Our dealers keep losing jobs in flooded sewers, culverts and tanks that can't be pumped dry, because all they can send in is a camera on wheels. I want us to build a tethered, battery-powered swimming robot for survey contractors. A rotating sonar should measure one full cross-section a second, in bores from 500 mm to 6 m. The crew also needs to see ahead, above and below the waterline, and behind when backing out. Count on 100 a year. It's a premium product, so reliability comes before price, but don't spend where the customer gains nothing.

It goes down a 600 mm manhole, so keep it under 700 mm long and 25 kg. It works at 20 m depth, IP68, in gritty, mostly fresh water. I need two hours a charge at 240 W average draw, and 0.7 m/s in still water with the tether behind it. With a current it will hit things nose first at 1.2 m/s, and the sonar has to survive that. Crews haul it out tail first by a bridle on two points, 500 N on each. If the link drops, it must stop driving and float up. A fouled propeller has to be cleared on site without opening anything dry, and crews must be able to correct its float there too. Dealers do the servicing, mostly with ordinary hand tools. Our existing 200 m tether carries data only. It ends in a twelve-pin bayonet plug, whose socket has a 44 mm square flange with M3 screws on a 34 mm square.

We have our own milling, turning, welding, sheet metal and assembly shop. Around us are the usual subcontractors for castings, mouldings, extrusions, printed plastics, rubber, springs, plating and circuit boards, and the marine connector and motor catalogues.

## Design

**What the pipe and the manhole fix**

1. **Load cases.** Water at 20 m presses with 1,000 x 9.81 x 20 = 0.2 MPa. The nose blow is ½ x 29 kg x 1.2² = 21 J, counting about 6 kg of water that moves with 23 kg of robot. The bridle pulls 1,000 N in all. Everything must pass a 500 mm bore with water left around it.

2. **A tall hull between two wings.** The hull is 180 mm wide and 251 mm high, with a drive propeller in a cage on each flank. The whole cross-section fits a 428 mm circle, which leaves 36 mm all round in the smallest pipe. A round hull of the same 42,700 mm² section would be 233 mm across. With the same 122.5 mm wings it would measure 478 mm and leave 11 mm a side. The price of flat flanks is bending in the wall.

3. **An extruded hull.** A strip of the 5.5 mm flank, clamped over the full 221 mm inner height, sees 0.2 x 221² / (2 x 5.5²) = 161 MPa. 6061-T6 yields at about 240 MPa. But the seal seats allow a room 1 mm off centre, and by the same sum a 4.5 mm flank sees 241 MPa. So a least wall must be set before the die is ordered. Milling the hull from solid would turn most of a large billet into chips, and welded sheet would distort where the seals sit. One die run covers several years, and gives the screw ribs and tray slots for nothing. Seal seats, tunnels with their grille seats, wells, slots and holes are milled.

**Moving without fouling**

4. **Two propellers drive and two lift.** The 88 mm drive propellers sit 316 mm apart, so they also steer. The 72 mm lifting propellers stand in vertical tunnels 244 mm apart, so they also trim pitch. Vertical propellers in the wings would need the column of water that the floats fill, and the floats belong high up, where they keep the robot upright.

5. **Flooded motors.** A dry motor needs a shaft seal, which grit wears until the motor drowns. Here the windings are potted, the magnets coated and the bearings run in water. All four motors are alike.
   - Shaft power is 0.45 N m x 314 rad/s = 141 W. The ideal power for 35 N through an 88 mm disc is 59 W, so the propeller may be 42% efficient.
   - Forward thrust bears on a 22 mm acetal face with four grooves: 35 N / 287 mm² = 0.12 MPa.
   - On the pylon, 35 N at 58 mm makes 2.0 N m. Over the foot's 8 mm half-depth that is 254 N, shared by two M4 screws.

6. **Guards that open.** One thumb screw frees the bar behind each drive propeller. The tunnel propellers are reached by taking off a keel grille with four screws. Neither job touches a main seal.

**Measuring the bore**

7. **The sonar leads.** At the nose its beam sweeps a full circle. The disc's rear edge stands 64.5 mm ahead of the nose's widest section, and the other nose fittings end at 63 mm. A 27 mm disc at 2.25 MHz gives 58 x 0.66 / 27 = 1.4°, and slightly more through the dome.

8. **Direct drive.** A 400-step motor turns the spindle without gears, and so without backlash. Oil drag on the carrier is about 0.1 mN m, against 20 mN m rated. Sound needs 2 x 3 / 1,480 = 4 ms for a wall 3 m away, so in the largest bores the sonar pings on every second step: 200 beams a turn.

9. **A guard in front.** The PVC dome is 1.5 mm thin at the beam and can't take a blow. A rubber buffer on a steel shield passes it through three edge-on ribs to the dome's flange and the nose. With 14 mm of rubber I estimate a 9 kN peak, still to be tested. Each rib then carries 3,000 / 32 = 94 MPa, plus 141 MPa because its shoulder is loaded 2 mm off centre. That exceeds the roughly 205 MPa yield of 316, so a full-speed hit could bend ribs of it. Heavier ribs would shade more of the beam, so these are of duplex steel, which yields at about 450 MPa. A hit 12 mm off centre toward one rib nearly doubles its load and uses up that margin. At the buffer's edge, 25 mm off, the same force would make about 235 x 2.8 = 660 MPa and bend the rib. So a thicker buffer or stronger ribs must be worked out, and such hits tested too.

**Staying dry and afloat**

10. **Two caps, two seals each.** Each cap's spigot carries two 3 mm O-rings squeezed 20%. Ten M4 screws hold it radially. At the relief valve's 0.5 bar the gas pushes with about 1.9 kN, and the bridle adds 1 kN: 290 N a screw. The hull is filled with dry gas to 0.3 bar, so a leak shows on the cabin sensor.

11. **Float slightly, and correct outside.** The robot should rise with 2 to 5 N when the thrust stops. Steel plates under the inner tray make up for the weighed hull. Zinc plates outside, 0.6 N each in water, give 2.4 N either way and serve as anodes in salt water. In fresh water zinc films over and protects little, so another guard against corrosion has to be found for it. Polypropylene fillers keep each stack three layers high, so the same screws always fit.

12. **Battery low, foam high.** The 25.2 V, 25 Ah pack hangs just above the keel. I estimate 15 mm between the centres of mass and buoyancy, which rights the robot with up to 23 x 9.81 x 0.015 = 3.4 N m. Turning on the spot adds both motor reactions, 0.9 N m, and heels it about 15°. I accept that, as survey runs are straight.

**Wires that come apart**

13. **One loom plug for each cap.** Thruster leads end in wet plugs on the hull, and the tails of their sockets run in clips along its wall. Each camera has its own pressure-tight feed-through, so a flooded camera doesn't flood the hull. Tether socket, wet connectors, motor windings and magnets, speed controllers, modem, network switch and camera modules are bought.

**How the pieces are made at 100 a year**

- Caps, wing roots and camera bodies: milled 6061. No casting tool pays here, and the seal faces need cutting anyway.
- Motor and sonar bodies: turned, with the seats that must run true cut in one chucking.
- Propellers, tunnel spiders and motor cones: printed PA12, which allows twisted blades and open tubes without tools.
- Cages, grilles, visors and sonar guard: laser-cut 316, the guard's ribs duplex, so shapes stay flat or simply bent. The cages are of quarter-hard sheet, as people lift by them.
- Tunnel liners: acetal turned from thick tube.
- Floats: closed-cell foam, sawn and milled.

**Order of assembly**

1. Build the thrusters, cameras and oil-filled sonar head.
2. Dress both caps, and load the tray with ballast, battery, controllers and boards.
3. Fit the hull's sockets and the aft tunnel.
4. Slide the chassis in from the nose, plug in the tail's loom and close the tail.
5. Fit the fore tunnel, then close the nose.
6. Leak-test, fill with gas and charge.
7. Add wings, floats, cages and guard bars, and trim in a tank.

For service the wings stay on. Slots in the hull's ends let a flat lever start each cap. The gas would throw it with 1.1 kN at 0.3 bar, and with 1.9 kN at the relief valve's 0.5 bar, so it must first be let out at the tail's valve. Each cap also needs a stop that holds it if any gas is left. The inner seal starts to lose its squeeze once the cap has moved 9 mm, and has lost it all only at about 11 mm, so the stop must allow 11 mm and then catch up to 1.9 kN x 11 mm = 21 J. Its form and fixing have still to be worked out and tried. The chassis leaves forward once the fore thruster and its liner are out. The liner needs an inside puller, and closing the hull again needs leak-test and gas-fill gear.

**Check against the brief**

- 500 mm bore, 600 mm manhole: met, 428 mm circle.
- Under 700 mm: met, 642 mm from the latch pin's tip to the buffer. It is 425 mm wide and 294 mm high over the visors.
- Under 25 kg: to be weighed. Nominal mass is 22 kg, and about 23 kg is estimated once ballasted.
- 20 m, IP68: the plain hull wall holds at 161 MPa if it has its full 5.5 mm, so its tolerance must be settled first; its holes, the seals and the fittings to be pressure-tested.
- Two hours: met with a new pack, 630 Wh / 240 W = 2.6 h. With one worn to 80% it isn't shown: 630 x 0.8 / 240 = 2.1 h leaves only 5% to spare, which cold can use up. So it must be tested in cold water, and that must set the wear at which a pack is replaced. A 20 Ah pack worn as far would last only 1.7 h. All four motors at rated load empty the pack in about 50 minutes. Its 35 cells stand in seven rows, which set the distance between the tunnels.
- 0.7 m/s: to be tested. At a drag coefficient of 1 the bare hull takes ½ x 1,000 x 0.7² x 0.0427 = 10 N of the 70 N available; wings and tether take an unknown share.
- One section a second: not shown. The timing allows 200 beams near the middle of a 6 m bore and 100 from beside its wall. But the disc turns 1.5° while an echo returns from 3 m, and 2.9° from 6 m, against a 1.4° beam. A wider beam, or a stepper that stands still to listen, must be worked out. Echo quality, also behind the guard's ribs, to be tested.
- 1.2 m/s blow: to be tested, off centre too. By the sums a straight hit loads the duplex ribs to 94 + 141 = 235 MPa, of about 450. One at the buffer's edge overloads them, so this stays open until buffer or ribs are changed.
- 500 N a point: to be tested. A straight pull would make only 500 / 14.2 = 35 MPa in an M5 eye bolt's thread, but a bridle's slanting legs also bend the bolt, and a broken one drops the robot down the shaft. So these are M8 lifting eyes, rated at about 95 kg each, or 0.9 kN, for slants up to 45°. They stand 13 mm in from the flanks, which leaves 9 mm of wall beside the thread, and the tail cap is less hollow behind them. Shims under their collars, which the model lacks so far, are to turn the rings into the plane of the bridle.
- Stop and float up on a lost link: to be tested.
- Clearing propellers: met, from outside, by one thumb screw or a grille's four screws.
- Tether socket: met, twelve pins, 44 mm flange, M3 screws on a 34 mm square.
- Gritty water: bearing life isn't shown, and must be measured in silty water before release.
- Views: a camera covers each one; the picture to be tested.
- Float correction on site: met by the sums in fresh water, 2.4 N either way. Sea water adds 23 x 9.81 x 0.025 = 5.6 N, more than the zinc plates can take up. For it the box is to hold a plate of 316, not modelled yet, 74 x 102 x 11 mm, which weighs 0.66 kg, and 5.6 N in sea water. Four M4 x 25 screws, in place of the usual ones, hold it under the keel's two stacks. I estimate that it tips the nose down by 2°. It must be marked for sea water only, and come off in fresh or brackish water, where it could keep a robot that lifts only 2 to 5 N from floating up.
- Hand-tool service: missed until a stop holds each cap against gas left inside. The rest is met but for the puller and the leak-test and gas-fill gear.
- Price: not costed.

The model that follows doesn't have the cap stops yet. They hold up its release, as do the sonar's beam, its guard and the other points left open above.

design.py (build123d, millimetres) builds the pieces and their assembly, and ends with product, the parts list, where each made piece names the folder of its shop programs. Its other words: bodies: what moves as one, the first standing still; joins: how the copies of a body hold; joints: a tree, each at 0 in the pose drawn; holds_by: the pair that keeps a setting, or hand, or load; stops: copies that meet at the end of a range; springs: their two ends; cables: drawn only; order: each copy with the way it comes from, and how far; show: about six seconds of the product at work; yearly: how many are made in a year; spec: the ratings, loads, sizes and flows of such a product; drives: what moves each axis; tools: tool points with their payload; balances: it walks, flies, swims or balances. Part 1 of 5:

FILE: design.py
"""Silver Shark No. 1: a tethered swimmer that profiles flooded pipes with a rotating sonar."""

import math
from dataclasses import dataclass
from functools import cache

from build123d import *


# ---------------------------------------------------------------- hull
# The hull's frame: x to starboard, y forward from the widest section of the tail dome, z up from the centre line.
FLANK = 90  # half the width across the flat flanks
CROWN_A, CROWN_C = 145, 128  # half axes of the elliptical crowns
DECK = 123  # flat deck above the centre line
HULL_LENGTH = 400
SKIRT, NOSE_SKIRT = SKIRTS = 20, 8  # parallel length of tail cap and nose cap
MIDSHIP = SKIRT + HULL_LENGTH / 2
ROOM_W, ROOM_H, ROOM_R = 169, 221, 32.5  # inside of the extrusion
SEAT_STOCK, SEAT_DEPTH = 2, 28  # the milled seal seats clean up in a section that is 2 mm off size and 1 mm off centre
SEAT_W, SEAT_H, SEAT_R = ROOM_W + 2 * SEAT_STOCK, ROOM_H + 2 * SEAT_STOCK, ROOM_R + SEAT_STOCK
RELIEF, RELIEF_DEPTH, RELIEF_R = 0.6, 13, 4  # a seat's mouth is wider, so that the seals pass the screw holes uncut
RELIEF_W, RELIEF_H, RELIEF_CORNER = SEAT_W + 2 * RELIEF, SEAT_H + 2 * RELIEF, SEAT_R + RELIEF
PRY_X, PRY_W, PRY_DEPTH = 46, 14, 3  # slots in the hull's ends, in which a flat lever starts a cap off its seals
RIB_X, RIB_Z, RIB_W = 78, 81, 8.4  # ribs that take the screws of wings and trim plates
KEEL_RIB_W, KEEL_RIB_Z = 48, -106.5
TRAY_Z, TRAY_T, TRAY_W, TRAY_PLAY, LEDGE_X = -89, 3, 161, 2, 75  # the tray slides loosely between ledges and lower ribs
TUNNEL_Y, TUNNEL_BORE = 122, 80  # tunnels fore and aft of midship
DECK_SEAT, KEEL_SEAT = 90, 88  # stepped, so that a liner's lower seal passes the deck untouched
DECK_CONE, DECK_CONE_ANGLE, KEEL_CONE_Z, KEEL_CONE_ANGLE = 1, 30, -114, 14  # both seats are led into from above
MOUTH_Z, MOUTH_W, MOUTH_R, MOUTH_SCREW = 121, 92, 14, 36  # grille seats in deck and keel
WELL_W, WELL_L, WELL_R, WELL_Z = 76, 104, 8.5, 117  # wells for two plugs in the deck and for trim plates in the keel
DECK_LEAD_Y, FLANK_LEAD_Y, FLANK_LEAD_Z = 22, -24, 8  # the thrusters' sockets, from midship
SOCKET_HEX, SOCKET_SLOT_W, SOCKET_SLOT_L, SOCKET_SLOT_Z = 15, 15.2, 53, WELL_Z - 2  # a slot takes the deck sockets' hexagons, and so points each key at its tunnel
TRIM_W, TRIM_L, TRIM_T, TRIM_SCREW = 35, 95, 3, 25
KEEL_TRIM_X, FLANK_TRIM_Y, TRIM_LAYERS = 18, 142, 3  # places of the four stacks, which fillers keep three layers high
TRIM_ZINC = 2  # zinc plates in each stack, 1 to 3 as the tank asks
LEAD_IN = 0.8

# ---------------------------------------------------------------- caps
# A cap's own frame: Z outward from the dome's widest section, Y up.
SPIGOT, SPIGOT_PLAY, SHOULDER_L = 25, 0.1, 9.4  # the shoulder fills the seat's mouth and takes the screws
MAIN_CORD, MAIN_GLAND, MAIN_GROOVE_W, MAIN_GROOVES = 3, 2.4, 4, (13.5, 20)
CAP_SCREW_IN, CAP_SCREW_X, CAP_SCREW_SEAT = 6.5, (-30, -12, 12, 30), 118  # in deck and keel, clear of the wings
FLANK_SCREW_UP, FLANK_BOSS_X, FLANK_BOSS_R = 10, 77.5, 8  # a screw ties the middle of each flank to the cap, against the seals' push and the gas fill; a rib backs its thread
HOLLOW_W, HOLLOW_H, HOLLOW_R = 161, 207, 26
TAIL_HOLLOW_W = 151  # beyond its spigot the tail's hollow is narrower, behind the recesses
BAND_W = 70
TAIL_DOME, TAIL_BAND, TAIL_FLOOR = 75, 36, 27
NOSE_DOME, NOSE_BAND, NOSE_FLOOR = 62, 21, 12
PAD_D, PAD_H = 72, 3.5  # thickens the floor under socket and sonar
CHEEK_X, CHEEK_R, CHEEK_WALL = 38, 10.5, 4  # terraced pockets lighten the cheeks
TAIL_CHEEKS = [(side, floor, x) for side in (1, -1) for floor, x in ((34, 75), (41, 67), (49, 66.5))]  # side, floor, outer edge; no deeper, as the lifting eyes' seats lie behind
NOSE_CHEEKS = [(side, floor, x) for side in (1, -1) for floor, x in (*[(floor, HOLLOW_W / 2) for floor in (20, 27, 33, 38, 43)], (47, 74))]
PANEL_FROM, PANEL_W, PANEL_DEPTH, PANEL_R = 31, 68, 1.5, 6
PANEL = TAIL_BAND - PANEL_DEPTH
DIMPLE_X, DIMPLE_Y, DIMPLE_D, DIMPLE_DEPTH = 28.5, 104, 7, 0.5
NOTCH_X, NOTCH_FLOOR, NOTCH_R, NOTCH_BLEND, NOTCHES = -46, 53, 5.5, 2, ((5.5, 34.5), (-100, -70.5))
RECESS_X, RECESS_FLOOR, RECESS_R, RECESSES = 82, -14, 4, ((-18, 59), (-61, -36))
NOSE_RECESS_X, NOSE_RECESS_FLOOR, NOSE_RECESS = 85, -2, (-60, 60)  # lightens the nose, which carries the sonar's guard
LOBE_X, LOBE_D, LOBE_FLOOR, LOBE_Y, LOBE_SCREW_Z = 85.5, 11, 40, (53.5, -55.5), 46
EYE_X, EYE_Y, EYE_FLOOR, EYE_POCKET_D = 77, -27, 57, 38
PORT_Y, PORT_Z, PORT_FLANGE = 22, 24, 4
DEPTH_Y, DEPTH_Z = 37, -1

# ---------------------------------------------------------------- tail fittings
KNOB_Y, KNOB_D, KNOB_H, KNOB_GAP, KNOB_ANGLE = 85, 16.5, 14, 0.5, 10
GAUGE_Y, BEZEL_W, BEZEL_H, BEZEL_T, BEZEL_SCREW_X, BEZEL_SCREW_Y = 51, 48, 28, 3.5, 19.5, 9.6
SIGHT_W, SIGHT_H, SIGHT_BEVEL = 30, 18.5, 0.8
PANE_W, PANE_H, PANE_T, PANE_R = 34, 22, 2, 5
DISPLAY_W, DISPLAY_H, GAUGE_SCREW_X = 26.5, 13.5, 19
SOCKET_Y, SOCKET_BORE, SOCKET_PILOT = -27, 30, 36
BASE_D, BASE_FLANGE, BASE_H, BASE_BLOCK_D, BASE_BLOCK_H, BASE_BEVEL = 68, 16, 36, 62, 40, 2.5
BASE_SCREW_X, BASE_SCREW_Y, BASE_SCREW_GRIP, BASE_PILOT_L = 13, 25, 9, 5
SOCKET_FLANGE, SOCKET_FLANGE_T, SOCKET_SCREW, SOCKET_SCREW_GRIP, SOCKET_SHELL_D, SOCKET_H, INSERT_D = 44, 4, 17, 2, 39.5, 18, 22.5
LATCH_SEAT, LATCH_W, LATCH_H, LATCH_L, LATCH_X, LATCH_SCREW_Y, LATCH_SCREW_Z = -22.2, 11.3, 30, 37.5, -27.2, 10, 8
LATCH_STEP_W, LATCH_STEP_Y, LATCH_STEP_Z, LATCH_STEP_R, LATCH_GAP = 5, 5.5, 22, 3.5, 4
LATCH_PIN_D, LATCH_PIN_FROM, LATCH_PIN_L, LATCH_STEM_Z, LATCH_STEM_D, LATCH_TRAVEL = 7, 20, 23, 32, 5.5, 6
LATCH_FLAT, LATCH_FLAT_L, LATCH_KNOB_D, LATCH_KNOB_L, LATCH_STEM_L = 2.8, 6.5, 11, 11, 5
LATCH_FLOOR, LATCH_PLAY, LATCH_DRAIN_D, SPRING_D, SPRING_WIRE, SPRING_FREE = 5, 0.2, 3, 6, 0.6, 20
CHARGE_CAP_D, VALVE_CAP_D, PORT_CAP_L, PORT_THREAD, FLUTES, FLUTE_D, FLUTE_DEPTH, PORT_BEVEL = 32, 27, 11, 20, 12, 4.2, 0.8, 0.8
VENTS, VENT_D, VENT_R = 4, 3, 5
RAIL_D, RAIL_Y, RAIL_Z, RAIL_TILT = 6, 124, 6, 3
RAIL_END_X, RAIL_STRAIGHT, RAIL_CORNER, RAIL_TURN = 39, 8.5, 11, 120
RAIL_BOW = RAIL_CORNER + (RAIL_END_X + RAIL_STRAIGHT) / math.sin(math.radians(RAIL_TURN))
FOOT_X, FOOT_Y, FOOT_W, FOOT_L, FOOT_TOP = 44, 117.5, 10, 12, 128.5
FOOT_BED_W = FOOT_W + 0.6

# ---------------------------------------------------------------- cameras
# A camera's own frame: Z along the line of sight from the face of its stand, Y up.
CAMERA_Y = 145
CAMERA_W, CAMERA_H, CAMERA_R, CAMERA_FLANGE, CAMERA_SCREW_X, CAMERA_SCREW_Y = 56, 32, 4, 8, 24, 12
BODY_TIP, BODY_CORNER_X, BODY_CORNER_Y, BODY_L, BOSS_H, BOSS_R, BOSS_END_R = 26, 19, 15, 26, 2, 13, 7
CAMERA_FACE = BODY_L + BOSS_H
LAMP_X, LAMP_GLASS_D, LAMP_GLASS_T, LAMP_HOLE, LAMP_BEVEL = 17.8, 9, 3, 7, 0.5
LENS_GLASS_D, LENS_GLASS_T, LENS_HOLE = 18, 2, 11
RETAINER_W, RETAINER_T, RETAINER_SCREW, RETAINER_HOLE, WAIST_R, WAIST_DEPTH = 22.5, 2, 8, 14.5, 7, 0.7
CELL_W, CELL_H, CELL_DEPTH = 46, 23, 21  # room inside the housing
MODULE_H, MODULE_SCREW_X, MODULE_SCREW_Y = 15, 10, 6.5
LEDGE_W, LEDGE_H = 41, 17.6  # inside the ledge that cools the lamp board
THERMAL_PAD_T, THERMAL_PAD_SQUEEZE = 2, 0.6  # 12 to 48% where module, board and ledge together stray 0.36 mm
CAMERA_LEAD_D, CAMERA_LEAD_HOLE, LEAD_POCKET_W, LEAD_POCKET_H = 3, 6.5, 38, 9
FEED_STEM, FEED_D, FEED_PLAY, FEED_PROUD, FEED_NOSE = 5, 10, 0.5, 1, 6  # a camera's feed-through is screwed into its back, and reaches through the cap's wall
CAMERA_PLUG_D, CAMERA_PLUG_L, TAILS_D, TAILS_X, TAILS_Y, TAILS_Z = 10, 16, 1.6, 16, 2.4, 7  # its plug in the cap, and its tails up to the module's plug
STAND_T, STAND_EAR_X, STAND_EAR_T, PLATE_T, PLATE_H, PLATE_SCREW = 18, 34, 4, 12, 54, 21
VISOR_T, VISOR_R, VISOR_TOP, VISOR_FRONT, VISOR_BACK, VISOR_LIP, VISOR_SCREW_Y, VISOR_SCREW_Z = 1, 1, 20.5, 31, -14, 5, 7.5, -7
SMALL_CORD, SMALL_GROOVE_W, SMALL_GROOVE_DEPTH = 1.5, 2.1, 1.15  # face seals

# ---------------------------------------------------------------- nose fittings
CHIN_Y, RANGER_Y, FLOOD_X, FLOOD_Y, DESICCANT_Y = -68, 84, 18, 54, -49
SONAR_L, SONAR_D, SONAR_BORE, SONAR_FLANGE_D, SONAR_FLANGE_T, SONAR_SCREW_R = 77, 50, 44, 68, 5, 29.5
SONAR_BACK, SONAR_NECK, SONAR_GROOVES, SONAR_CORD, SONAR_GROOVE_D, SONAR_GROOVE_W = -14, 32, (-9, -4.5, 13), 2, 40.8, 2.7
STEPPER_D, STEPPER_BORE, STEPPER_FROM, STEPPER_L, SONAR_FLOOR = 32, 18, 12, 14, 8
BEARING_BORE, BEARING_D, BEARING_W = 8, 16, 5  # 688
SPINDLE_FROM, SPINDLE_TO, SPINDLE_D, SPINDLE_BORE, SPINDLE_FLAT = -2.5, 50, 10, 3, 3.5
COUPLER_D, COUPLER_L, COUPLER_FLOOR = 14, 5, -8  # rotary transformer
LID_T, LID_SCREW_R, SONAR_PORT_R, INDEX_R = 3, 19, 12.5, 12
CARRIER_D, CARRIER_FROM, CARRIER_TO, CARRIER_FLAT, CARRIER_SCREW_Z, BEAM_Z = 36, 39, 73, 10, 44, 57
PIEZO_D, PIEZO_T = 27, 4
WINDOW_T, WINDOW_FROM, WINDOW_STEP = 1.5, 40, 2  # the dome is thin where the beam passes, and the disc's matching layer corrects what lens is left: 1.6 degrees at 2.25 MHz
GUARD_T, GUARD_RIB_W, GUARD_TAB, GUARD_PLAY, GUARD_GAP, SHIELD_T, SHIELD_ARM = 4, 8, 4, 0.1, 1, 6, 8
BUFFER_H, BUFFER_SEAT = 14, 3
GUARD_ANGLES = (90, 210, 330)  # no rib shades the pipe's invert

# ---------------------------------------------------------------- wings
# A wing's own frame: X outboard, Y up, Z along the hull from the wing's middle.
WING_L, ROOT_T = 220, 12
WING_Y = SKIRT + WING_L / 2
ROOT_X = FLANK + ROOT_T
CAGE_T, CAGE_START, CAGE_SLOPE, CAGE_LAST = 1.5, (90.6, 100.4), -29, 44
CAGE_RUNS = [(101, 56, -45), (2, 132, -18), (2, 55, -81), (31, 6, 20)]  # straight, then radius and turn, in the sheet's middle
CAGE_ROWS = [(17, 13, 10.7), (163, 2, 9.3), (190, 7, 10), (271, 3, 8.5), (310, 2, 11.5)]  # from, windows, pitch, along the sheet
CAGE_BAND, CAGE_WEB, CAGE_SPINE, CAGE_CORNER = 12, 2, 6, 2
CAGE_WINDOW = (WING_L / 2 - CAGE_BAND - CAGE_SPINE / 2 - CAGE_WEB) / 2
CAGE_COLUMNS = [side * (CAGE_SPINE / 2 + CAGE_WINDOW / 2 + k * (CAGE_WINDOW + CAGE_WEB)) for side in (1, -1) for k in (0, 1)]
CAGE_SCREW_IN, CAGE_SCREW_Z = 8, (-104, -35, 35, 104)
MESH_T, MESH_W, MESH_H, MESH_RIM = 1.2, 26, 10.6, 5  # sheet, pitch and rim of the cage's front
ROOT_SCREW_Z, ROOT_SCREW_GRIP = (-70, 0, 70), 7.5
ROOT_POST, ROOT_MID_POST, ROOT_RAIL, ROOT_BEAM, ROOT_SCALLOP, ROOT_LUG, ROOT_CORNER = 9, 22, 75.5, 10, 87, 14, 6.5
KEY_HOLE_D, PLUG_ROOM_D = 8, 30  # ways through a wing root for the tail's flank screw, and for fingers round the thruster's plug
FLOAT_L, FLOAT_TIP, FLOAT_TOP, FLOAT_BOTTOM, FLOAT_HEEL, FLOAT_ARCH = 216, 182, 92.5, 20, 134, 50
FLOAT_SCREW_Y, FLOAT_SCREW_Z, FLOAT_SPACER_D, FLOAT_SPACER_L, FLOAT_WASHER_T = 38.5, 60, 6, 32, 1
BAR_T, BAR_W, BAR_TIP, BAR_BOW, BAR_HEEL, BAR_NOTCH = 4, 11, 212.5, 56, 22, 5
BAR_LUG, BAR_LUG_X, BAR_PLAY = 11, 210.2, 0.3  # the lug backs the cage's edge from within
LOCK_X, LOCK_Y, LOCK_W = 96.5, -2, 11  # the thumb screw's head passes under the charge cap
LOCK_L, THUMB_L, THUMB_HEAD = 10, 16, 8  # short, which leaves fingers room ahead of that cap

# ---------------------------------------------------------------- thrusters
# A thruster's own frame: Z along the shaft toward the propeller, from the back of the motor base.
THRUSTER_X, THRUSTER_Z = 158, -21
MOTOR_D, MOTOR_PILOT, MOTOR_SCREW_R, MOTOR_LEAD_R = 42, 16, 16.5, 13  # the lead runs outside the bore that houses the collar
LEAD_D, LEAD_WAY, CORE_D, CORE_PITCH = 6.3, 7, 1.8, 1.9  # polyurethane cable of 3 x 1 mm2, its open way through mount and cone, and a single core
BEND = 3.25  # the radius of a cable's bend, in diameters
BASE_RIM, BASE_T, LABYRINTH_D, TUBE_D, TUBE_END, STATOR_FROM = 11, 16, 38, 12, 42, 18
SPLICE_W, SPLICE_DEPTH, SPLICE_ANGLE, LEAD_GRIP = 9, 14, 50, 7  # an arched pocket in the base's back, in which the splices and so much of the jacket are potted
STUB_D, STUB_R, STUB_ANGLE, STUB_END = 4.4, 12.5, 40, 10  # the ends of the winding reach into that pocket as a stub, which clocks the stator
STATOR_D, STATOR_L, MAGNET_D, MAGNET_BORE, MAGNET_L = 31, 23, 39, 32, 22
SHAFT_D, SHAFT_FROM, SHAFT_TO, SHAFT_PLAY, SHAFT_PRESS, SHAFT_FLAT, SHAFT_HEAD_D = 6, -12, 60, 0.08, 0.03, 2.5, 7.5
SLEEVE_D, SLEEVE_L, SLEEVE_FLANGE_D, COLLAR_D, COLLAR_L, END_PLAY = 8, 8, 12, 12, 8, 0.1
SLEEVE_BORE, SLEEVE_PRESS = 6.06, 0.04  # pressed in, the bore closes to 6.02 and leaves the journal 0.1 mm for swelling, heat and silt
THRUST_D, THRUST_T, THRUST_GROOVE, THRUST_WASHER_T, WEAR_ROOM = 22, 3.5, 2, 2, 2  # the forward thrust bearing; its grooves and the gap at the bell's rim outlast 1.5 mm of wear
BELL_FLOOR, BELL_END = TUBE_END + THRUST_T + END_PLAY + THRUST_WASHER_T, 56
FLUSH_D, FLUSH_R, FLUSH_H, FLUSH_ANGLES = 4.5, 15.5, 2.5, (45, 135, 225, 315)  # holes in the bell's floor and ways in the hub pump water through the motor, and drain it
MOUNT_T, PYLON_H, PYLON_SEAT, PYLON_SCREW_Y, CONE_L, CONE_GRIP = 16, 22, 2, 6, 30, 7
PYLON_FOOT = ROOT_X - PYLON_SEAT - THRUSTER_X
HUB_L, HUB_END_D, HUB_BORE, HUB_FLOOR, HUB_SCREW_R, BLADES = 56, 27, 20, 7, 6.8, 3
SWEPT_PITCH, SWEPT_STEP = 66, 20  # the weed-shedding blade: its radius at each step in degrees, from the hub's end forward
SWEPT_RADII = [14.5, 21.5, 26.5, 30.5, 33.5, 36.3, 38.7, 40.8, 42.5, 43.7, 44, 40, 25]
TUNNEL_HUB_L, TUNNEL_PITCH, TUNNEL_STEP, TUNNEL_RADII = 30, 80, 14, [20, 31.5, 35.3, 36, 36, 35.3, 32.5, 23]
SPIDER_FLANGE, SPIDER_DEPTH, SPIDER_WALL, SPIDER_END = 2, 90, 2, BELL_END + TUNNEL_HUB_L + 6
SPIDER_WINDOW, SPIDER_RIM = 46, 6  # above the arms the tube is four legs
GRILLE_T, GRILLE_PITCH, GRILLE_SLOT = 1.5, 11, 9
LINER_WAIST, LINER_LAND, LINER_SLOPE, LINER_CORD, LINER_GLAND, LINER_GROOVE_W, LINER_GROOVE_IN = 84, 13, 6, 2.5, 2, 3.4, 4.5
PULLER_D, PULLER_W, PULLER_IN = 84, 3, 10  # a groove in the liner's top for an inside puller

# ---------------------------------------------------------------- inside the hull, from midship
TRAY_L = HULL_LENGTH - 2 * SPIGOT - 0.4
TONGUE_W, TONGUE_L, TONGUE_LEAD = 155, 6, 2.5  # the tray's ends, which the caps' milled hollows centre within 0.3 mm
TRAY_TOP = TRAY_Z + TRAY_T
BATTERY_W, BATTERY_L, BATTERY_H, BATTERY_PLAY, CUSHION_T = 136, 140, 82, 0.3, 2  # 35 upright cells 21700 in seven rows
BALLAST_T, BALLAST_W, BALLAST_L, HANGER_L = 5, 14, 178, 14
WEIGHT_W, WEIGHT_L, WEIGHT_T, WEIGHT_X, WEIGHT_SCREW = 24, 80, 4, 59, 34  # ballast plates under the tray's corners
WEIGHTS = {-1: 1, 1: 2}  # plates in each aft and each fore corner, 0 to 3, for a hull of nominal weight
BATTERY_Z = TRAY_Z - HANGER_L
BRIDGE_T, BRIDGE_R, BRIDGE_W, BRIDGE_FOOT, BRIDGE_FOOT_W, BRIDGE_TAB = 1.5, 1.5, 132, 18, 24, 16
BRIDGE_SCREW_X, BRIDGE_SCREW_Y = 50, 82
BRIDGE_Z = BATTERY_Z + BATTERY_H + CUSHION_T
BOARD_W, BOARD_L, BOARD_T, POST_X, POST_Y = 126, 94, 1.6, 58, 42
STANDOFF_L, LOWER_SPACER, UPPER_SPACER, SHELF_T, SHELF_R, SHELF_L = 8, 45, 25, 3, 4, 72
POWER_Z = BRIDGE_Z + STANDOFF_L
CONTROL_Z = POWER_Z + BOARD_T + LOWER_SPACER
SHELF_Z = CONTROL_Z + BOARD_T + UPPER_SPACER
LOOM_X, LOOM_Y, LOOM_Z, PRONG_W, PRONG_ROOT, PRONG_TAB = 61, 169, SHELF_Z - 36, 22, 3, 30  # one socket for each cap, just inside the hull's mouth
LOOM_SCREW, LOOM_BODY_W, LOOM_BODY_T, LOOM_BACK, LOOM_POST, HOOD_W, HOOD_T, HOOD_L = 23.5, 39, 10.7, 9, 6, 54, 16, 36  # D-sub, shell size B
ESC_X, ESC_Y, ESC_W, ESC_L, ESC_H, ESC_SCREW = 62, 134, 26, 46, 14, 27
UNIT_X, UNIT_W, UNIT_L, UNIT_H, UNIT_SCREW = 44, 32, 50, 14, 30  # modem, network switch and sonar transceiver
ESC_PLUG_X, ESC_PLUG_Y, UNIT_PLUG_X, PLUG_OUT = 7, 17, 10, 4
CLIP_RISE, CLIP_X, FLANK_CLIPS, DECK_CLIPS = 5.9, 49, (53, 130), (50, 136)  # the sockets' tails run along the hull's wall
PLUG_SIZES = {"XT60": (15.5, 8.2, 24), "XT30": (10.2, 5.2, 16), "PH4": (9.9, 4.5, 8), **{f"XH{poles}": (2.5 * poles + 2.4, 5.75, 9.8) for poles in range(2, 8)}}  # Amass XT, JST PH and XH, mated
PLUG_PINS = {"XT60": (7.2, 4.5), "XT30": (5, 1.8)}  # pitch and hole of their two pins
ESC_NAMES = {(-1, -1): "port", (1, 1): "starboard", (1, -1): "aft", (-1, 1): "fore"}  # the thruster that each corner's controller drives
POWER_PLUGS = {"battery": ("XT60", -51, 20, 90), "charge": ("XT30", -51, -22, 90), "switch": ("XH2", -36, -29, 0), "gauge": ("XH2", -36, -20, 0), "link": ("XH6", 49, 4, 90),
               **{name: ("XT30", 44 * i, 40 * j, 0) for (i, j), name in ESC_NAMES.items()}}  # kind, x, y, turn
# On the control board, plugs of one kind share one pin-out, so that no lead fits a socket that would harm it.
CONTROL_PLUGS = {"link": ("XH6", 49, 4, 90), "modem": ("XH4", -34, -41, 0), "depth": ("PH4", -19, -41, 0), "rear camera": ("XH5", -4, -41, 0), "network": ("XH3", 10, -41, 0),
                 "transceiver": ("XH4", 34, -41, 0), "sonar": ("XH7", 22, 41, 0), "ranger": ("XH4", 3, 41, 0), "floods": ("XH3", -12, 41, 0), "front cameras": ("XH5", -27, 41, 0),
                 **{name: ("XH2", 46 * i, 39 * j, 0) for (i, j), name in ESC_NAMES.items()}}

PLUS_X, MINUS_X, PLUS_Y, MINUS_Y, PLUS_Z, MINUS_Z = (1, 0, 0), (-1, 0, 0), (0, 1, 0), (0, -1, 0), (0, 0, 1), (0, 0, -1)
SIDES = (-1, 1)
UPRIGHT, ABOUT, OVER = Plane.XZ.location, Rot(0, 0, 180), Rot(180, 0, 0)
ON_BASE = (Align.CENTER, Align.CENTER, Align.MIN)
UNDER_TOP = (Align.CENTER, Align.CENTER, Align.MAX)
COARSE = {2: 0.4, 2.5: 0.45, 3: 0.5, 4: 0.7, 5: 0.8}
CLEARANCE = {2: 2.4, 2.5: 2.9, 3: 3.4, 4: 4.5, 5: 5.5}
DRILL_POINT = 140


# ================================================================ holes
@dataclass(frozen=True)
class Bore:
    """A hole from its mouth along a way. With a pitch it is tapped to its depth, and drilled a little further if blind."""

    at: tuple
    way: tuple
    d: float
    depth: float
    pitch: float = 0
    through: bool = False
    flat: bool = False
    reamed: bool = False
    sink: float = 0
    counter: tuple = ()

    @property
    def drill_d(self):
        return round(self.d - self.pitch, 2)

    @property
    def drill_depth(self):
        return self.depth if self.through or not self.pitch else round(self.depth + 1.5 * self.pitch + 0.1, 1)

    def seat(self, grip=0):
        """The place of a screw whose head bears so far outside the mouth."""
        return Plane(Vector(self.at) - Vector(self.way) * grip, z_dir=-Vector(self.way)).location

    def outline(self):
        r, core = self.d / 2, self.drill_d / 2
        points = [(0, 0)]
        if self.counter:
            points += [(self.counter[0] / 2, 0), (self.counter[0] / 2, -self.counter[1]), (r, -self.counter[1])]
        elif self.sink:
            points += [(self.sink / 2, 0), (r, r - self.sink / 2)]
        else:
            points += [(r, 0)]
        points += [(r, -self.depth)]
        if self.through or self.reamed or (self.flat and not self.pitch):
            return points + [(0, -self.depth)]
        if self.pitch:
            points += [(core, -self.depth), (core, -self.drill_depth)]
        return points + [(0, -self.drill_depth - (0 if self.flat else core / math.tan(math.radians(DRILL_POINT / 2))))]


def tapped(at, way, d, engaged, pitch=0, **more):
    """A blind thread for a screw that enters so far."""
    pitch = pitch or COARSE[d]
    return Bore(at, way, d, round(engaged + 1.5 * pitch + 0.1, 1), pitch, **more)


def tapped_through(at, way, d, wall, pitch=0):
    return Bore(at, way, d, wall, pitch or COARSE[d], through=True)


def clear(at, way, screw, wall, **more):
    """A clearance hole for a screw."""
    return Bore(at, way, CLEARANCE[screw], wall, through=True, **more)


def corners(x, y):
    return [(i * x, j * y) for i in SIDES for j in SIDES]


def polar(r, degrees):
    return r * math.cos(math.radians(degrees)), r * math.sin(math.radians(degrees))


def turned(points):
    """The solid of a half section (radius, height) about Z."""
    with BuildPart() as part:
        with BuildSketch(Plane.XZ):
            Polygon(*points, align=None)
        revolve(axis=Axis.Z)
    return part.part


def drill(*groups):
    """Cuts the holes into the part that is being built."""
    add([hole.seat() * turned(hole.outline()) for group in groups for hole in group], mode=Mode.SUBTRACT)


def level(z):
    return Plane.XY.offset(z)


def ring(outer, inner, z0, z1, mode=Mode.ADD):
    """A tube along Z, added to or cut from the part that is being built."""
    add(turned([(inner / 2, z0), (outer / 2, z0), (outer / 2, z1), (inner / 2, z1)]), mode=mode)


def disc(d, z0, z1, at=(0, 0), mode=Mode.ADD):
    with Locations((*at, z0)):
        Cylinder(d / 2, z1 - z0, align=ON_BASE, mode=mode)


def seal_groove(w, h, r, at=(0, 0, 0)):
    """Cuts the groove of a 1.5 mm face seal below `at`, about a rounded rectangle."""
    with BuildSketch(Plane(at)) as groove:
        for grow, mode in ((SMALL_GROOVE_W, Mode.ADD), (-SMALL_GROOVE_W, Mode.SUBTRACT)):
            if 2 * r == h:
                SlotOverall(w + grow, h + grow, mode=mode)
            else:
                RectangleRounded(w + grow, h + grow, r + grow / 2, mode=mode)
    extrude(groove.sketch, -SMALL_GROOVE_DEPTH, mode=Mode.SUBTRACT)


# ================================================================ hull and caps
def hull_outline():
    with BuildSketch() as outline:
        Ellipse(CROWN_A, CROWN_C)
        with Locations((0, DECK)):
            Rectangle(2 * FLANK, 3 * CROWN_C, align=(Align.CENTER, Align.MAX), mode=Mode.INTERSECT)
    return outline.sketch


def hull_section():
    """The extruded section: the outline less the room, with five screw ribs and the ledges and backs of the tray's slots."""
    with BuildSketch() as room:
        RectangleRounded(ROOM_W, ROOM_H, ROOM_R)
        with Locations(*corners(RIB_X + 10, RIB_Z)):
            RectangleRounded(20, RIB_W, 1, mode=Mode.SUBTRACT)
        with Locations((0, KEEL_RIB_Z - 10)):
            RectangleRounded(KEEL_RIB_W, 20, 1, mode=Mode.SUBTRACT)
        with Locations(*[(side * (LEDGE_X + 10), TRAY_Z - 10) for side in SIDES]):
            RectangleRounded(20, 20, 1, mode=Mode.SUBTRACT)
        with Locations(*[(side * (TRAY_W / 2 + TRAY_PLAY + 10), TRAY_Z) for side in SIDES]):
            Rectangle(20, 10, mode=Mode.SUBTRACT)
    with BuildSketch() as section:
        add(hull_outline())
        add(room.sketch, mode=Mode.SUBTRACT)
    return section.sketch


TUNNELS = [(0, end * TUNNEL_Y) for end in SIDES]
HULL_CAP_HOLES = [clear((x, end * (HULL_LENGTH / 2 - CAP_SCREW_IN), up * top), (0, 0, -up), 4, top - RELIEF_H / 2, counter=(8, top - CAP_SCREW_SEAT))
                  for end in SIDES for up, top in ((-1, CROWN_C), (1, DECK)) for x in CAP_SCREW_X]
HULL_FLANK_HOLES = [clear((side * FLANK, end * (HULL_LENGTH / 2 - CAP_SCREW_IN), FLANK_SCREW_UP), (-side, 0, 0), 4, FLANK - RELIEF_W / 2) for end, side in corners(1, 1)]
HULL_WING_HOLES = [tapped((side * FLANK, WING_Y - MIDSHIP + y, up * RIB_Z), (-side, 0, 0), 4, 6.5)
                   for side in SIDES for up in SIDES for y in ROOT_SCREW_Z]
HULL_DECK_HOLES, HULL_KEEL_HOLES = [[tapped((x, centre + y, up * MOUTH_Z), (0, 0, -up), 4, 4.5)
                                     for _, centre in TUNNELS for x, y in corners(MOUTH_SCREW, MOUTH_SCREW)] for up in (1, -1)]
FLANK_LEAD_HOLES = [tapped_through((side * FLANK, FLANK_LEAD_Y, FLANK_LEAD_Z), (-side, 0, 0), 10, FLANK - ROOM_W / 2, 1) for side in SIDES]
DECK_LEAD_HOLES = [Bore((0, end * DECK_LEAD_Y, SOCKET_SLOT_Z), MINUS_Z, 10.2, SOCKET_SLOT_Z - ROOM_H / 2, through=True) for end in SIDES]
KEEL_TRIM_HOLES = [tapped((x, y, -WELL_Z), PLUS_Z, 4, 5) for x, y in corners(KEEL_TRIM_X, TRIM_SCREW)]
FLANK_TRIM_HOLES = [tapped((side * FLANK, FLANK_TRIM_Y + y, -RIB_Z), (-side, 0, 0), 4, 5) for side, y in corners(1, TRIM_SCREW)]
HULL_HOLES = (HULL_CAP_HOLES, HULL_FLANK_HOLES, HULL_WING_HOLES, HULL_DECK_HOLES, HULL_KEEL_HOLES, FLANK_LEAD_HOLES, DECK_LEAD_HOLES, KEEL_TRIM_HOLES, FLANK_TRIM_HOLES)
DECK_CONE_L = DECK_CONE / math.tan(math.radians(DECK_CONE_ANGLE))
KEEL_CONE = (KEEL_RIB_Z - KEEL_CONE_Z) * math.tan(math.radians(KEEL_CONE_ANGLE))


def make_hull():
    """The pressure hull, about midship: an extrusion with a seal seat at each end and two tunnel bores."""
    with BuildPart() as hull:
        extrude(Plane.XZ * hull_section(), HULL_LENGTH / 2, both=True)
        for end in SIDES:
            face = Plane.XZ.offset(end * HULL_LENGTH / 2)
            with BuildSketch(face):
                RectangleRounded(SEAT_W, SEAT_H, SEAT_R)
            extrude(amount=-end * SEAT_DEPTH, mode=Mode.SUBTRACT)
            with BuildPart(mode=Mode.SUBTRACT) as relief:
                with BuildSketch(face):
                    RectangleRounded(RELIEF_W, RELIEF_H, RELIEF_CORNER)
                extrude(amount=-end * RELIEF_DEPTH)
                fillet(relief.faces().sort_by(Axis.Y)[-1 if end > 0 else 0].edges(), RELIEF_R)
            chamfer(hull.faces().sort_by(Axis.Y)[0 if end > 0 else -1].inner_wires()[0].edges(), LEAD_IN)
        with Locations(*[(x, y, 0) for x, y in corners(PRY_X, HULL_LENGTH / 2)]):
            Box(PRY_W, 2 * PRY_DEPTH, 2 * CROWN_C, mode=Mode.SUBTRACT)
        for up in SIDES:
            with BuildSketch(level(up * MOUTH_Z)):
                with Locations(*TUNNELS):
                    RectangleRounded(MOUTH_W + 1, MOUTH_W + 1, MOUTH_R + 0.5)
            with BuildSketch(level(up * WELL_Z)):
                RectangleRounded(WELL_W, WELL_L, WELL_R)
            extrude(amount=up * 20, mode=Mode.SUBTRACT)
        with BuildSketch(level(SOCKET_SLOT_Z)):
            SlotCenterToCenter(SOCKET_SLOT_L, SOCKET_SLOT_W, rotation=90)
        extrude(amount=WELL_Z - SOCKET_SLOT_Z, mode=Mode.SUBTRACT)
        deck, keel = DECK_SEAT / 2, KEEL_SEAT / 2
        with Locations(*TUNNELS):
            add(turned([(0, MOUTH_Z), (deck + DECK_CONE, MOUTH_Z), (deck, MOUTH_Z - DECK_CONE_L), (deck, 0), (keel + KEEL_CONE, KEEL_RIB_Z), (keel, KEEL_CONE_Z),
                        (keel, LEAD_IN - MOUTH_Z), (keel + LEAD_IN, -MOUTH_Z), (0, -MOUTH_Z)]), mode=Mode.SUBTRACT)
        drill(*HULL_HOLES)
    return hull.part


SPIGOT_W, SPIGOT_H, SPIGOT_R = SEAT_W - 2 * SPIGOT_PLAY, SEAT_H - 2 * SPIGOT_PLAY, SEAT_R - SPIGOT_PLAY
GLAND_W, GLAND_H, GLAND_R = SEAT_W - 2 * MAIN_GLAND, SEAT_H - 2 * MAIN_GLAND, SEAT_R - MAIN_GLAND
DECK_WALL = DECK - HOLLOW_H / 2
# In the next four lists the tail's entry comes first, and the nose's second.
CAP_SCREW_HOLES = [[*[tapped((x, up * (SPIGOT_H / 2 + RELIEF), -skirt - CAP_SCREW_IN), (0, -up, 0), 4, 5) for up in SIDES for x in CAP_SCREW_X],
                    *[tapped((side * (SPIGOT_W / 2 + RELIEF), FLANK_SCREW_UP, -skirt - CAP_SCREW_IN), (-side, 0, 0), 4, 5) for side in SIDES]] for skirt in SKIRTS]
STAND_Z = [STAND_T / 2 - skirt for skirt in SKIRTS]
CAP_STAND_HOLES = [[tapped((side * STAND_EAR_X, DECK, z), MINUS_Y, 4, 6) for side in SIDES] for z in STAND_Z]
CAP_LEAD_HOLES = [Bore((0, DECK, z), MINUS_Y, FEED_D + FEED_PLAY, DECK_WALL, through=True, sink=FEED_D + 2 * FEED_PLAY) for z in STAND_Z]


def cheek_reach(dome, x, depth, width):
    """How far up and down a pocket may go at x, within the hollow, and still leave the dome its wall."""
    under_dome = (CROWN_C - CHEEK_WALL) * math.sqrt(1 - (x / (CROWN_A - CHEEK_WALL)) ** 2 - (depth / (dome - CHEEK_WALL)) ** 2)
    in_hollow = HOLLOW_H / 2 - HOLLOW_R + math.sqrt(HOLLOW_R**2 - max(0, x - width / 2 + HOLLOW_R) ** 2)
    return min(round(under_dome), int(in_hollow))


def blended_lug(at, r, wall, blend):
    """A round lug that stands out toward -X from a wall at X = wall, and is blended into it."""
    with BuildSketch() as lug:
        with Locations(at):
            Circle(r)
        with Locations((wall, at[1])):
            Rectangle(3 * r, 2 * (r + blend), align=(Align.MIN, Align.CENTER))
        fillet([v for v in lug.vertices() if abs(v.Y - at[1]) < r and abs(v.X - wall) < 0.01], blend)
    return lug.sketch


def cap_hollow(skirt, dome, floor, cheeks, pad_y, width):
    """The room in a cap: through the spigot, on to the band's floor, and up the terraces of both cheeks."""
    with BuildPart() as hollow:
        for depth, across in ((-skirt, HOLLOW_W), (floor, width)):
            with BuildSketch(level(-skirt - SPIGOT)):
                RectangleRounded(across, HOLLOW_H, HOLLOW_R)
            extrude(amount=skirt + SPIGOT + depth)
        disc(PAD_D, floor - PAD_H, floor, (0, pad_y), Mode.SUBTRACT)
        for side, depth, outer in cheeks:
            half = [(side * x, cheek_reach(dome, x, depth, width)) for x in (CHEEK_X, outer)]
            with BuildSketch(level(depth)) as terrace:
                Polygon(*(half + [(x, -y) for x, y in reversed(half)])[::-side], align=None)
                fillet(terrace.vertices(), CHEEK_R)
            extrude(amount=floor - depth)
        with BuildSketch(level(-skirt - SPIGOT)):  # ribs behind the flank screws
            add(blended_lug((FLANK_BOSS_X + FLANK_BOSS_R, FLANK_SCREW_UP), FLANK_BOSS_R, HOLLOW_W / 2, CHEEK_R))
            mirror(about=Plane.YZ)
        extrude(amount=skirt + SPIGOT + dome, dir=PLUS_Z, mode=Mode.SUBTRACT)
    return hollow.part


def cap_blank(skirt, dome, band, hollow):
    """What both caps share: dome, skirt, sealed spigot, sunken band and the hollow."""
    with BuildPart() as cap:
        Sphere(CROWN_C, rotation=(0, 90, 0))
        scale(by=(CROWN_A / CROWN_C, 1, dome / CROWN_C), about=(0, 0, 0))
        with Locations((0, DECK, 0)):
            Box(2 * FLANK, 3 * CROWN_C, 2 * dome, align=(Align.CENTER, Align.MAX, Align.MIN), mode=Mode.INTERSECT)
        extrude(cap.faces().filter_by(Plane.XY), skirt, dir=MINUS_Z)
        for grow, length in ((RELIEF, SHOULDER_L), (0, SPIGOT)):
            with BuildSketch(level(-skirt)):
                RectangleRounded(SPIGOT_W + 2 * grow, SPIGOT_H + 2 * grow, SPIGOT_R + grow)
            extrude(amount=-length)
        chamfer(cap.faces().sort_by(Axis.Z)[0].edges(), LEAD_IN)
        for along in MAIN_GROOVES:
            with BuildSketch(level(-skirt - along)):
                Rectangle(2 * FLANK, 2 * DECK)
                RectangleRounded(GLAND_W, GLAND_H, GLAND_R, mode=Mode.SUBTRACT)
            extrude(amount=MAIN_GROOVE_W / 2, both=True, mode=Mode.SUBTRACT)
        with Locations((0, 0, band)):
            Box(BAND_W, 3 * CROWN_C, dome, align=ON_BASE, mode=Mode.SUBTRACT)
        add(hollow, mode=Mode.SUBTRACT)
    return cap.part


def flank_recess(side, x, floor, low, high):
    """A recess in a cap's flank, open toward the dome."""
    with BuildPart() as recess:
        with BuildSketch(Plane.YZ.offset(side * x)):
            with Locations((low, floor)):
                RectangleRounded(high - low, 100, 2 * RECESS_R, align=Align.MIN)
        extrude(amount=side * 20)
        fillet(recess.faces().sort_by(Axis.X)[0 if side > 0 else -1].edges(), RECESS_R)
    return recess.part


PANEL_WALL, RECESS_WALL, LOBE_DEPTH = PANEL - TAIL_FLOOR, RECESS_X - TAIL_HOLLOW_W / 2, RECESS_X - LOBE_X + LOBE_D / 2
TAIL_BASE_HOLES = [tapped((x, SOCKET_Y + y, TAIL_BAND), MINUS_Z, 5, 7) for x, y in corners(BASE_SCREW_X, BASE_SCREW_Y)]
TAIL_BEZEL_HOLES = [tapped((x, GAUGE_Y + y, PANEL), MINUS_Z, 2.5, 4.5) for x, y in corners(BEZEL_SCREW_X, BEZEL_SCREW_Y)]
TAIL_GAUGE_HOLES = [tapped((side * GAUGE_SCREW_X, GAUGE_Y, TAIL_FLOOR), PLUS_Z, 2.5, 4) for side in SIDES]
TAIL_SWITCH_HOLE = [tapped_through((0, KNOB_Y, PANEL), MINUS_Z, 10, PANEL_WALL, 1)]
TAIL_EYE_HOLES = [tapped((side * EYE_X, EYE_Y, EYE_FLOOR), MINUS_Z, 8, 13, 1.25) for side in SIDES]
TAIL_FOOT_HOLES = [tapped((side * FOOT_X, FOOT_Y, 0), MINUS_Z, 4, 8) for side in SIDES]
TAIL_PORT_HOLES = [tapped_through((side * RECESS_X, PORT_Y, PORT_Z), (-side, 0, 0), 16, RECESS_WALL + 1, 1.5) for side in SIDES]
TAIL_DEPTH_HOLE = [tapped_through((-RECESS_X, DEPTH_Y, DEPTH_Z), PLUS_X, 10, RECESS_WALL, 1)]
TAIL_LOBE_HOLE = [tapped((-RECESS_X, LOBE_Y[0], LOBE_SCREW_Z), PLUS_X, 3, LOBE_DEPTH + 5, counter=(6.5, LOBE_DEPTH))]
TAIL_DIMPLES = [Bore((side * DIMPLE_X, DIMPLE_Y, PANEL), MINUS_Z, DIMPLE_D, DIMPLE_DEPTH, flat=True) for side in SIDES]
TAIL_HOLES = (CAP_SCREW_HOLES[0], CAP_STAND_HOLES[0], CAP_LEAD_HOLES[:1], TAIL_BASE_HOLES, TAIL_BEZEL_HOLES, TAIL_GAUGE_HOLES,
              TAIL_SWITCH_HOLE, TAIL_EYE_HOLES, TAIL_FOOT_HOLES, TAIL_PORT_HOLES, TAIL_DEPTH_HOLE, TAIL_LOBE_HOLE, TAIL_DIMPLES)
PANE_SEAL = (DISPLAY_W + 4, DISPLAY_H + 4, 4.5)

def make_tail_cap():
    with BuildPart() as cap:
        add(cap_blank(SKIRT, TAIL_DOME, TAIL_BAND, cap_hollow(SKIRT, TAIL_DOME, TAIL_FLOOR, TAIL_CHEEKS, SOCKET_Y, TAIL_HOLLOW_W)))
        with BuildSketch(level(PANEL)):  # instrument panel
            with Locations((0, PANEL_FROM)):
                RectangleRounded(PANEL_W, CROWN_C, PANEL_R, align=(Align.CENTER, Align.MIN))
        extrude(amount=PANEL_DEPTH, mode=Mode.SUBTRACT)
        with BuildPart(mode=Mode.SUBTRACT) as notches:  # finger notches in the port cheek
            with BuildSketch(level(NOTCH_FLOOR)):
                for low, high in NOTCHES:
                    with Locations((NOTCH_X, low)):
                        RectangleRounded(-NOTCH_X, high - low, NOTCH_R, align=Align.MIN)
            extrude(amount=TAIL_DOME)
            fillet(notches.edges().group_by(Axis.Z)[0], NOTCH_BLEND)
        for side in SIDES:
            add([flank_recess(side, RECESS_X, RECESS_FLOOR, *span) for span in RECESSES], mode=Mode.SUBTRACT)
            for y in LOBE_Y:  # a round lobe at each end of the recesses
                disc(LOBE_D, LOBE_FLOOR, TAIL_DOME, (side * LOBE_X, y), Mode.SUBTRACT)
            disc(EYE_POCKET_D, EYE_FLOOR, TAIL_DOME, (side * EYE_X, EYE_Y), Mode.SUBTRACT)
            with BuildSketch():  # beds of the rail's feet
                with Locations((side * FOOT_X, FOOT_Y + 10)):
                    SlotCenterToCenter(20, FOOT_BED_W, rotation=90)
            extrude(amount=TAIL_DOME, mode=Mode.SUBTRACT)
        disc(SOCKET_PILOT, 0, TAIL_BAND, (0, SOCKET_Y), Mode.SUBTRACT)
        with BuildSketch(level(PANEL)):
            with Locations((0, GAUGE_Y)):
                RectangleRounded(DISPLAY_W, DISPLAY_H, 2.5)
        extrude(amount=-PANEL_WALL, mode=Mode.SUBTRACT)
        seal_groove(*PANE_SEAL, (0, GAUGE_Y, PANEL))
        drill(*TAIL_HOLES)
    return cap.part


NOSE_WALL = NOSE_BAND - NOSE_FLOOR
NOSE_SONAR_HOLES = [tapped((*polar(SONAR_SCREW_R, 45 + 90 * k), NOSE_BAND), MINUS_Z, 4, 7) for k in range(4)]
NOSE_PLATE_HOLES = [tapped((x, CHIN_Y + y, NOSE_BAND), MINUS_Z, 4, 5) for x, y in corners(PLATE_SCREW, PLATE_SCREW)]
NOSE_LEAD_HOLE = [Bore((0, CHIN_Y, NOSE_BAND), MINUS_Z, FEED_D + FEED_PLAY, NOSE_WALL, through=True, sink=FEED_D + 2 * FEED_PLAY)]
NOSE_PORT_HOLES = [tapped_through((*at, NOSE_BAND), MINUS_Z, 16, NOSE_WALL, 1.5) for at in ((0, RANGER_Y), (-FLOOD_X, FLOOD_Y), (FLOOD_X, FLOOD_Y))]
NOSE_HOLES = (CAP_SCREW_HOLES[1], CAP_STAND_HOLES[1], CAP_LEAD_HOLES[1:], NOSE_SONAR_HOLES, NOSE_PLATE_HOLES, NOSE_LEAD_HOLE, NOSE_PORT_HOLES)


def make_nose_cap():
    with BuildPart() as cap:
        add(cap_blank(NOSE_SKIRT, NOSE_DOME, NOSE_BAND, cap_hollow(NOSE_SKIRT, NOSE_DOME, NOSE_FLOOR, NOSE_CHEEKS, 0, HOLLOW_W)))
        add([flank_recess(side, NOSE_RECESS_X, NOSE_RECESS_FLOOR, *NOSE_RECESS) for side in SIDES], mode=Mode.SUBTRACT)
        r = SONAR_BORE / 2
        add(turned([(0, 0), (r, 0), (r, NOSE_BAND - LEAD_IN), (r + LEAD_IN, NOSE_BAND), (0, NOSE_BAND)]), mode=Mode.SUBTRACT)
        drill(*NOSE_HOLES)
    return cap.part


TRIM_HOLES = [clear((0, end * TRIM_SCREW, TRIM_T), MINUS_Z, 4, TRIM_T, sink=9) for end in SIDES]
LINER_PLAY, LINER_END = 0.1, MOUTH_Z - 0.4  # the acetal has room to grow in the sun
LINER_SEATS = {-1: KEEL_SEAT, 1: DECK_SEAT}


def make_tunnel_liner():
    """Seals in deck and keel, and is shut in between spider and keel grille."""
    groove = MOUTH_Z - LINER_GROOVE_IN
    with BuildPart() as liner:
        ring(LINER_WAIST, TUNNEL_BORE, -LINER_END, LINER_END)
        for up, seat in LINER_SEATS.items():
            land = seat / 2 - LINER_PLAY
            add(turned([(r, up * z) for r, z in ((LINER_WAIST / 2, LINER_END), (land - LEAD_IN, LINER_END), (land, LINER_END - LEAD_IN), (land, MOUTH_Z - LINER_LAND),
                                                 (LINER_WAIST / 2, MOUTH_Z - LINER_LAND - LINER_SLOPE))][::up]))
            ring(seat, seat - 2 * LINER_GLAND, up * groove - LINER_GROOVE_W / 2, up * groove + LINER_GROOVE_W / 2, Mode.SUBTRACT)
        disc(PULLER_D, MOUTH_Z - PULLER_IN - PULLER_W / 2, MOUTH_Z - PULLER_IN + PULLER_W / 2, mode=Mode.SUBTRACT)
    return liner.part


def make_trim_plate():
    """Weighs 0.6 N in water. Those in the keel set the lift, 2 to 5 N, and those on the flanks the pitch. Each stack's outer layer is always one, as its anode."""
    with BuildPart() as plate:
        Box(TRIM_W, TRIM_L, TRIM_T, align=ON_BASE)
        drill(TRIM_HOLES)
    return plate.part


def make_trim_filler():
    """Weighs nothing in water, and takes a zinc plate's place in its stack, so that the same screws clamp at every trim."""
    with BuildPart() as filler:
        Box(TRIM_W, TRIM_L, TRIM_T, align=ON_BASE)
        drill([clear(hole.at, MINUS_Z, 4, TRIM_T) for hole in TRIM_HOLES])
    return filler.part


def make_tunnel_grille():
    """Its middle slot is open at one end, so that it slides on round the motor's lead."""
    with BuildPart() as grille:
        with BuildSketch():
            RectangleRounded(MOUTH_W, MOUTH_W, MOUTH_R)
            for x in range(-3 * GRILLE_PITCH, 4 * GRILLE_PITCH, GRILLE_PITCH):
                with Locations((x, 0)):
                    SlotOverall(round(2 * math.sqrt((TUNNEL_BORE / 2 - GRILLE_SLOT / 2) ** 2 - x * x)) + GRILLE_SLOT, GRILLE_SLOT, rotation=90, mode=Mode.SUBTRACT)
            Rectangle(GRILLE_SLOT, MOUTH_W, align=(Align.CENTER, Align.MAX), mode=Mode.SUBTRACT)
            with Locations(*corners(MOUTH_SCREW, MOUTH_SCREW)):
                Circle(CLEARANCE[4] / 2, mode=Mode.SUBTRACT)
        extrude(amount=GRILLE_T)
    return grille.part


# ================================================================ tail fittings
LATCH_Z = BASE_FLANGE  # the latch block stands on the base's flange
BASE_HOLES = [clear((x, y, BASE_FLANGE), MINUS_Z, 5, BASE_FLANGE, counter=(9.5, BASE_FLANGE - BASE_SCREW_GRIP)) for x, y in corners(BASE_SCREW_X, BASE_SCREW_Y)]
BASE_SOCKET_HOLES = [tapped((x, y, BASE_H), MINUS_Z, 3, 6) for x, y in corners(SOCKET_SCREW, SOCKET_SCREW)]
BASE_LATCH_HOLES = [tapped((LATCH_SEAT, side * LATCH_SCREW_Y, LATCH_Z + LATCH_SCREW_Z), PLUS_X, 3, 4.5) for side in SIDES]
BASE_SEAL_D, SOCKET_SEAL_D = 40.5, 34.5


def make_socket_base():
    with BuildPart() as base:
        disc(BASE_D, 0, BASE_FLANGE)
        with BuildSketch(level(BASE_FLANGE)):
            Circle(BASE_BLOCK_D / 2)
            Rectangle(BASE_D, BASE_BLOCK_H, mode=Mode.INTERSECT)
            with Locations((LATCH_SEAT, 0)):
                Rectangle(20, BASE_BLOCK_H, align=(Align.MAX, Align.CENTER), mode=Mode.SUBTRACT)
        extrude(amount=BASE_H - BASE_FLANGE)
        r = BASE_BLOCK_D / 2
        add(turned([(r, BASE_H - BASE_BEVEL), (r, BASE_H), (r - BASE_BEVEL, BASE_H)]), mode=Mode.SUBTRACT)
        disc(SOCKET_PILOT - 0.15, -BASE_PILOT_L, 0)  # pilot
        chamfer(base.faces().sort_by(Axis.Z)[0].edges(), 0.5)
        disc(SOCKET_BORE, -BASE_PILOT_L, BASE_H, mode=Mode.SUBTRACT)
        ring(BASE_SEAL_D + SMALL_GROOVE_W, BASE_SEAL_D - SMALL_GROOVE_W, 0, SMALL_GROOVE_DEPTH, Mode.SUBTRACT)
        ring(SOCKET_SEAL_D + SMALL_GROOVE_W, SOCKET_SEAL_D - SMALL_GROOVE_W, BASE_H - SMALL_GROOVE_DEPTH, BASE_H, Mode.SUBTRACT)
        drill(BASE_HOLES, BASE_SOCKET_HOLES, BASE_LATCH_HOLES)
    return base.part


LATCH_SCREW_GRIP = 7.5
LATCH_BLOCK_HOLES = [Bore((LATCH_X, 0, LATCH_L), MINUS_Z, LATCH_PIN_D, LATCH_L - LATCH_FLOOR, flat=True),
                     Bore((LATCH_SEAT - LATCH_W, 0, LATCH_SCREW_Z), PLUS_X, LATCH_DRAIN_D, LATCH_X - LATCH_SEAT + LATCH_W - 2, through=True),
                     *[clear((LATCH_SEAT - LATCH_W, side * LATCH_SCREW_Y, LATCH_SCREW_Z), PLUS_X, 3, LATCH_W, counter=(6, LATCH_W - LATCH_SCREW_GRIP)) for side in SIDES]]


def make_latch_block():
    """Guides the latch pin; the ends of its slot are the pin's stops, and a hole lets water and silt out from under it."""
    with BuildPart() as block:
        with Locations((LATCH_SEAT, 0, 0)):
            Box(LATCH_W, LATCH_H, LATCH_L, align=(Align.MAX, Align.CENTER, Align.MIN))
        with BuildSketch(Plane.YZ.offset(LATCH_X)):
            with Locations((0, LATCH_STEM_Z - LATCH_TRAVEL / 2 - 0.05)):
                SlotCenterToCenter(LATCH_TRAVEL - 0.1, LATCH_STEM_D + 0.2, rotation=90)
            with Locations((0, LATCH_STEM_Z)):  # the slot is open aft, by less than the stem's width
                Rectangle(LATCH_GAP, LATCH_L, align=(Align.CENTER, Align.MIN))
        extrude(amount=-LATCH_W, mode=Mode.SUBTRACT)
        with BuildSketch(Plane.YZ.offset(LATCH_SEAT - LATCH_W)):  # its outer corners are stepped down beside the slot
            with Locations(*[(side * (LATCH_STEP_Y + LATCH_H / 2), LATCH_STEP_Z + LATCH_H / 2) for side in SIDES]):
                RectangleRounded(LATCH_H, LATCH_H, LATCH_STEP_R)
        extrude(amount=LATCH_STEP_W, mode=Mode.SUBTRACT)
        drill(LATCH_BLOCK_HOLES)
    return block.part


LATCH_PIN_HOLE = [tapped_through((-LATCH_FLAT, 0, LATCH_STEM_Z - LATCH_PIN_FROM), PLUS_X, 3, LATCH_FLAT + LATCH_PIN_D / 2)]


def make_latch_pin():
    """Drops into the tether plug's bayonet ring, so that it can't turn loose."""
    with BuildPart() as pin:
        disc(LATCH_PIN_D - LATCH_PLAY, 0, LATCH_PIN_L)
        chamfer(pin.edges().filter_by(GeomType.CIRCLE), 0.5)
        with Locations((-LATCH_FLAT, 0, LATCH_STEM_Z - LATCH_PIN_FROM)):
            Box(2, LATCH_PIN_D, LATCH_FLAT_L, align=(Align.MAX, Align.CENTER, Align.CENTER), mode=Mode.SUBTRACT)
        drill(LATCH_PIN_HOLE)
    return pin.part


LATCH_KNOB_END, LATCH_KNOB_GRIP = LATCH_STEM_L + LATCH_KNOB_L, 11
LATCH_KNOB_HOLE = [clear((0, 0, LATCH_KNOB_END), MINUS_Z, 3, LATCH_KNOB_END, counter=(6, LATCH_KNOB_END - LATCH_KNOB_GRIP))]


def make_latch_knob():
    with BuildPart() as knob:
        disc(LATCH_STEM_D, 0, LATCH_STEM_L)
        disc(LATCH_KNOB_D, LATCH_STEM_L, LATCH_KNOB_END)
        chamfer(knob.faces().sort_by(Axis.Z)[-1].edges(), 0.5)
        drill(LATCH_KNOB_HOLE)
    return knob.part


def make_latch_spring():
    with BuildPart() as spring:
        ring(SPRING_D, SPRING_D - 2 * SPRING_WIRE, 0, LATCH_PIN_FROM - LATCH_FLOOR)
    return spring.part


BEZEL_HOLES = [clear((x, y, BEZEL_T), MINUS_Z, 2.5, BEZEL_T, sink=4.7) for x, y in corners(BEZEL_SCREW_X, BEZEL_SCREW_Y)]


def make_gauge_bezel():
    with BuildPart() as bezel:
        with BuildSketch():
            RectangleRounded(BEZEL_W, BEZEL_H, 4)
            RectangleRounded(SIGHT_W, SIGHT_H, 3.5, mode=Mode.SUBTRACT)
        extrude(amount=BEZEL_T)
        chamfer(bezel.faces().sort_by(Axis.Z)[-1].inner_wires()[0].edges(), SIGHT_BEVEL)
        with BuildSketch():
            RectangleRounded(PANE_W + 0.6, PANE_H + 0.6, PANE_R + 0.3)
        extrude(amount=PANE_T, mode=Mode.SUBTRACT)
        drill(BEZEL_HOLES)
    return bezel.part


def make_gauge_pane():
    """Of calibrated sheet, within 0.1 mm, as its thickness sets the squeeze of its seal."""
    with BuildPart() as pane:
        with BuildSketch():
            RectangleRounded(PANE_W, PANE_H, PANE_R)
        extrude(amount=PANE_T)
    return pane.part


KNOB_SCREW_HOLE = [tapped_through((0, -KNOB_D / 2, 5), PLUS_Y, 3, KNOB_D / 2 - 2)]
KNOB_BORE = [Bore((0, 0, 0), PLUS_Z, 6.05, 10, flat=True)]  # for the switch's 6 mm shaft
KNOB_MARK = [Bore((KNOB_D / 2, 0, KNOB_H), MINUS_Z, 2, 1.5, flat=True)]
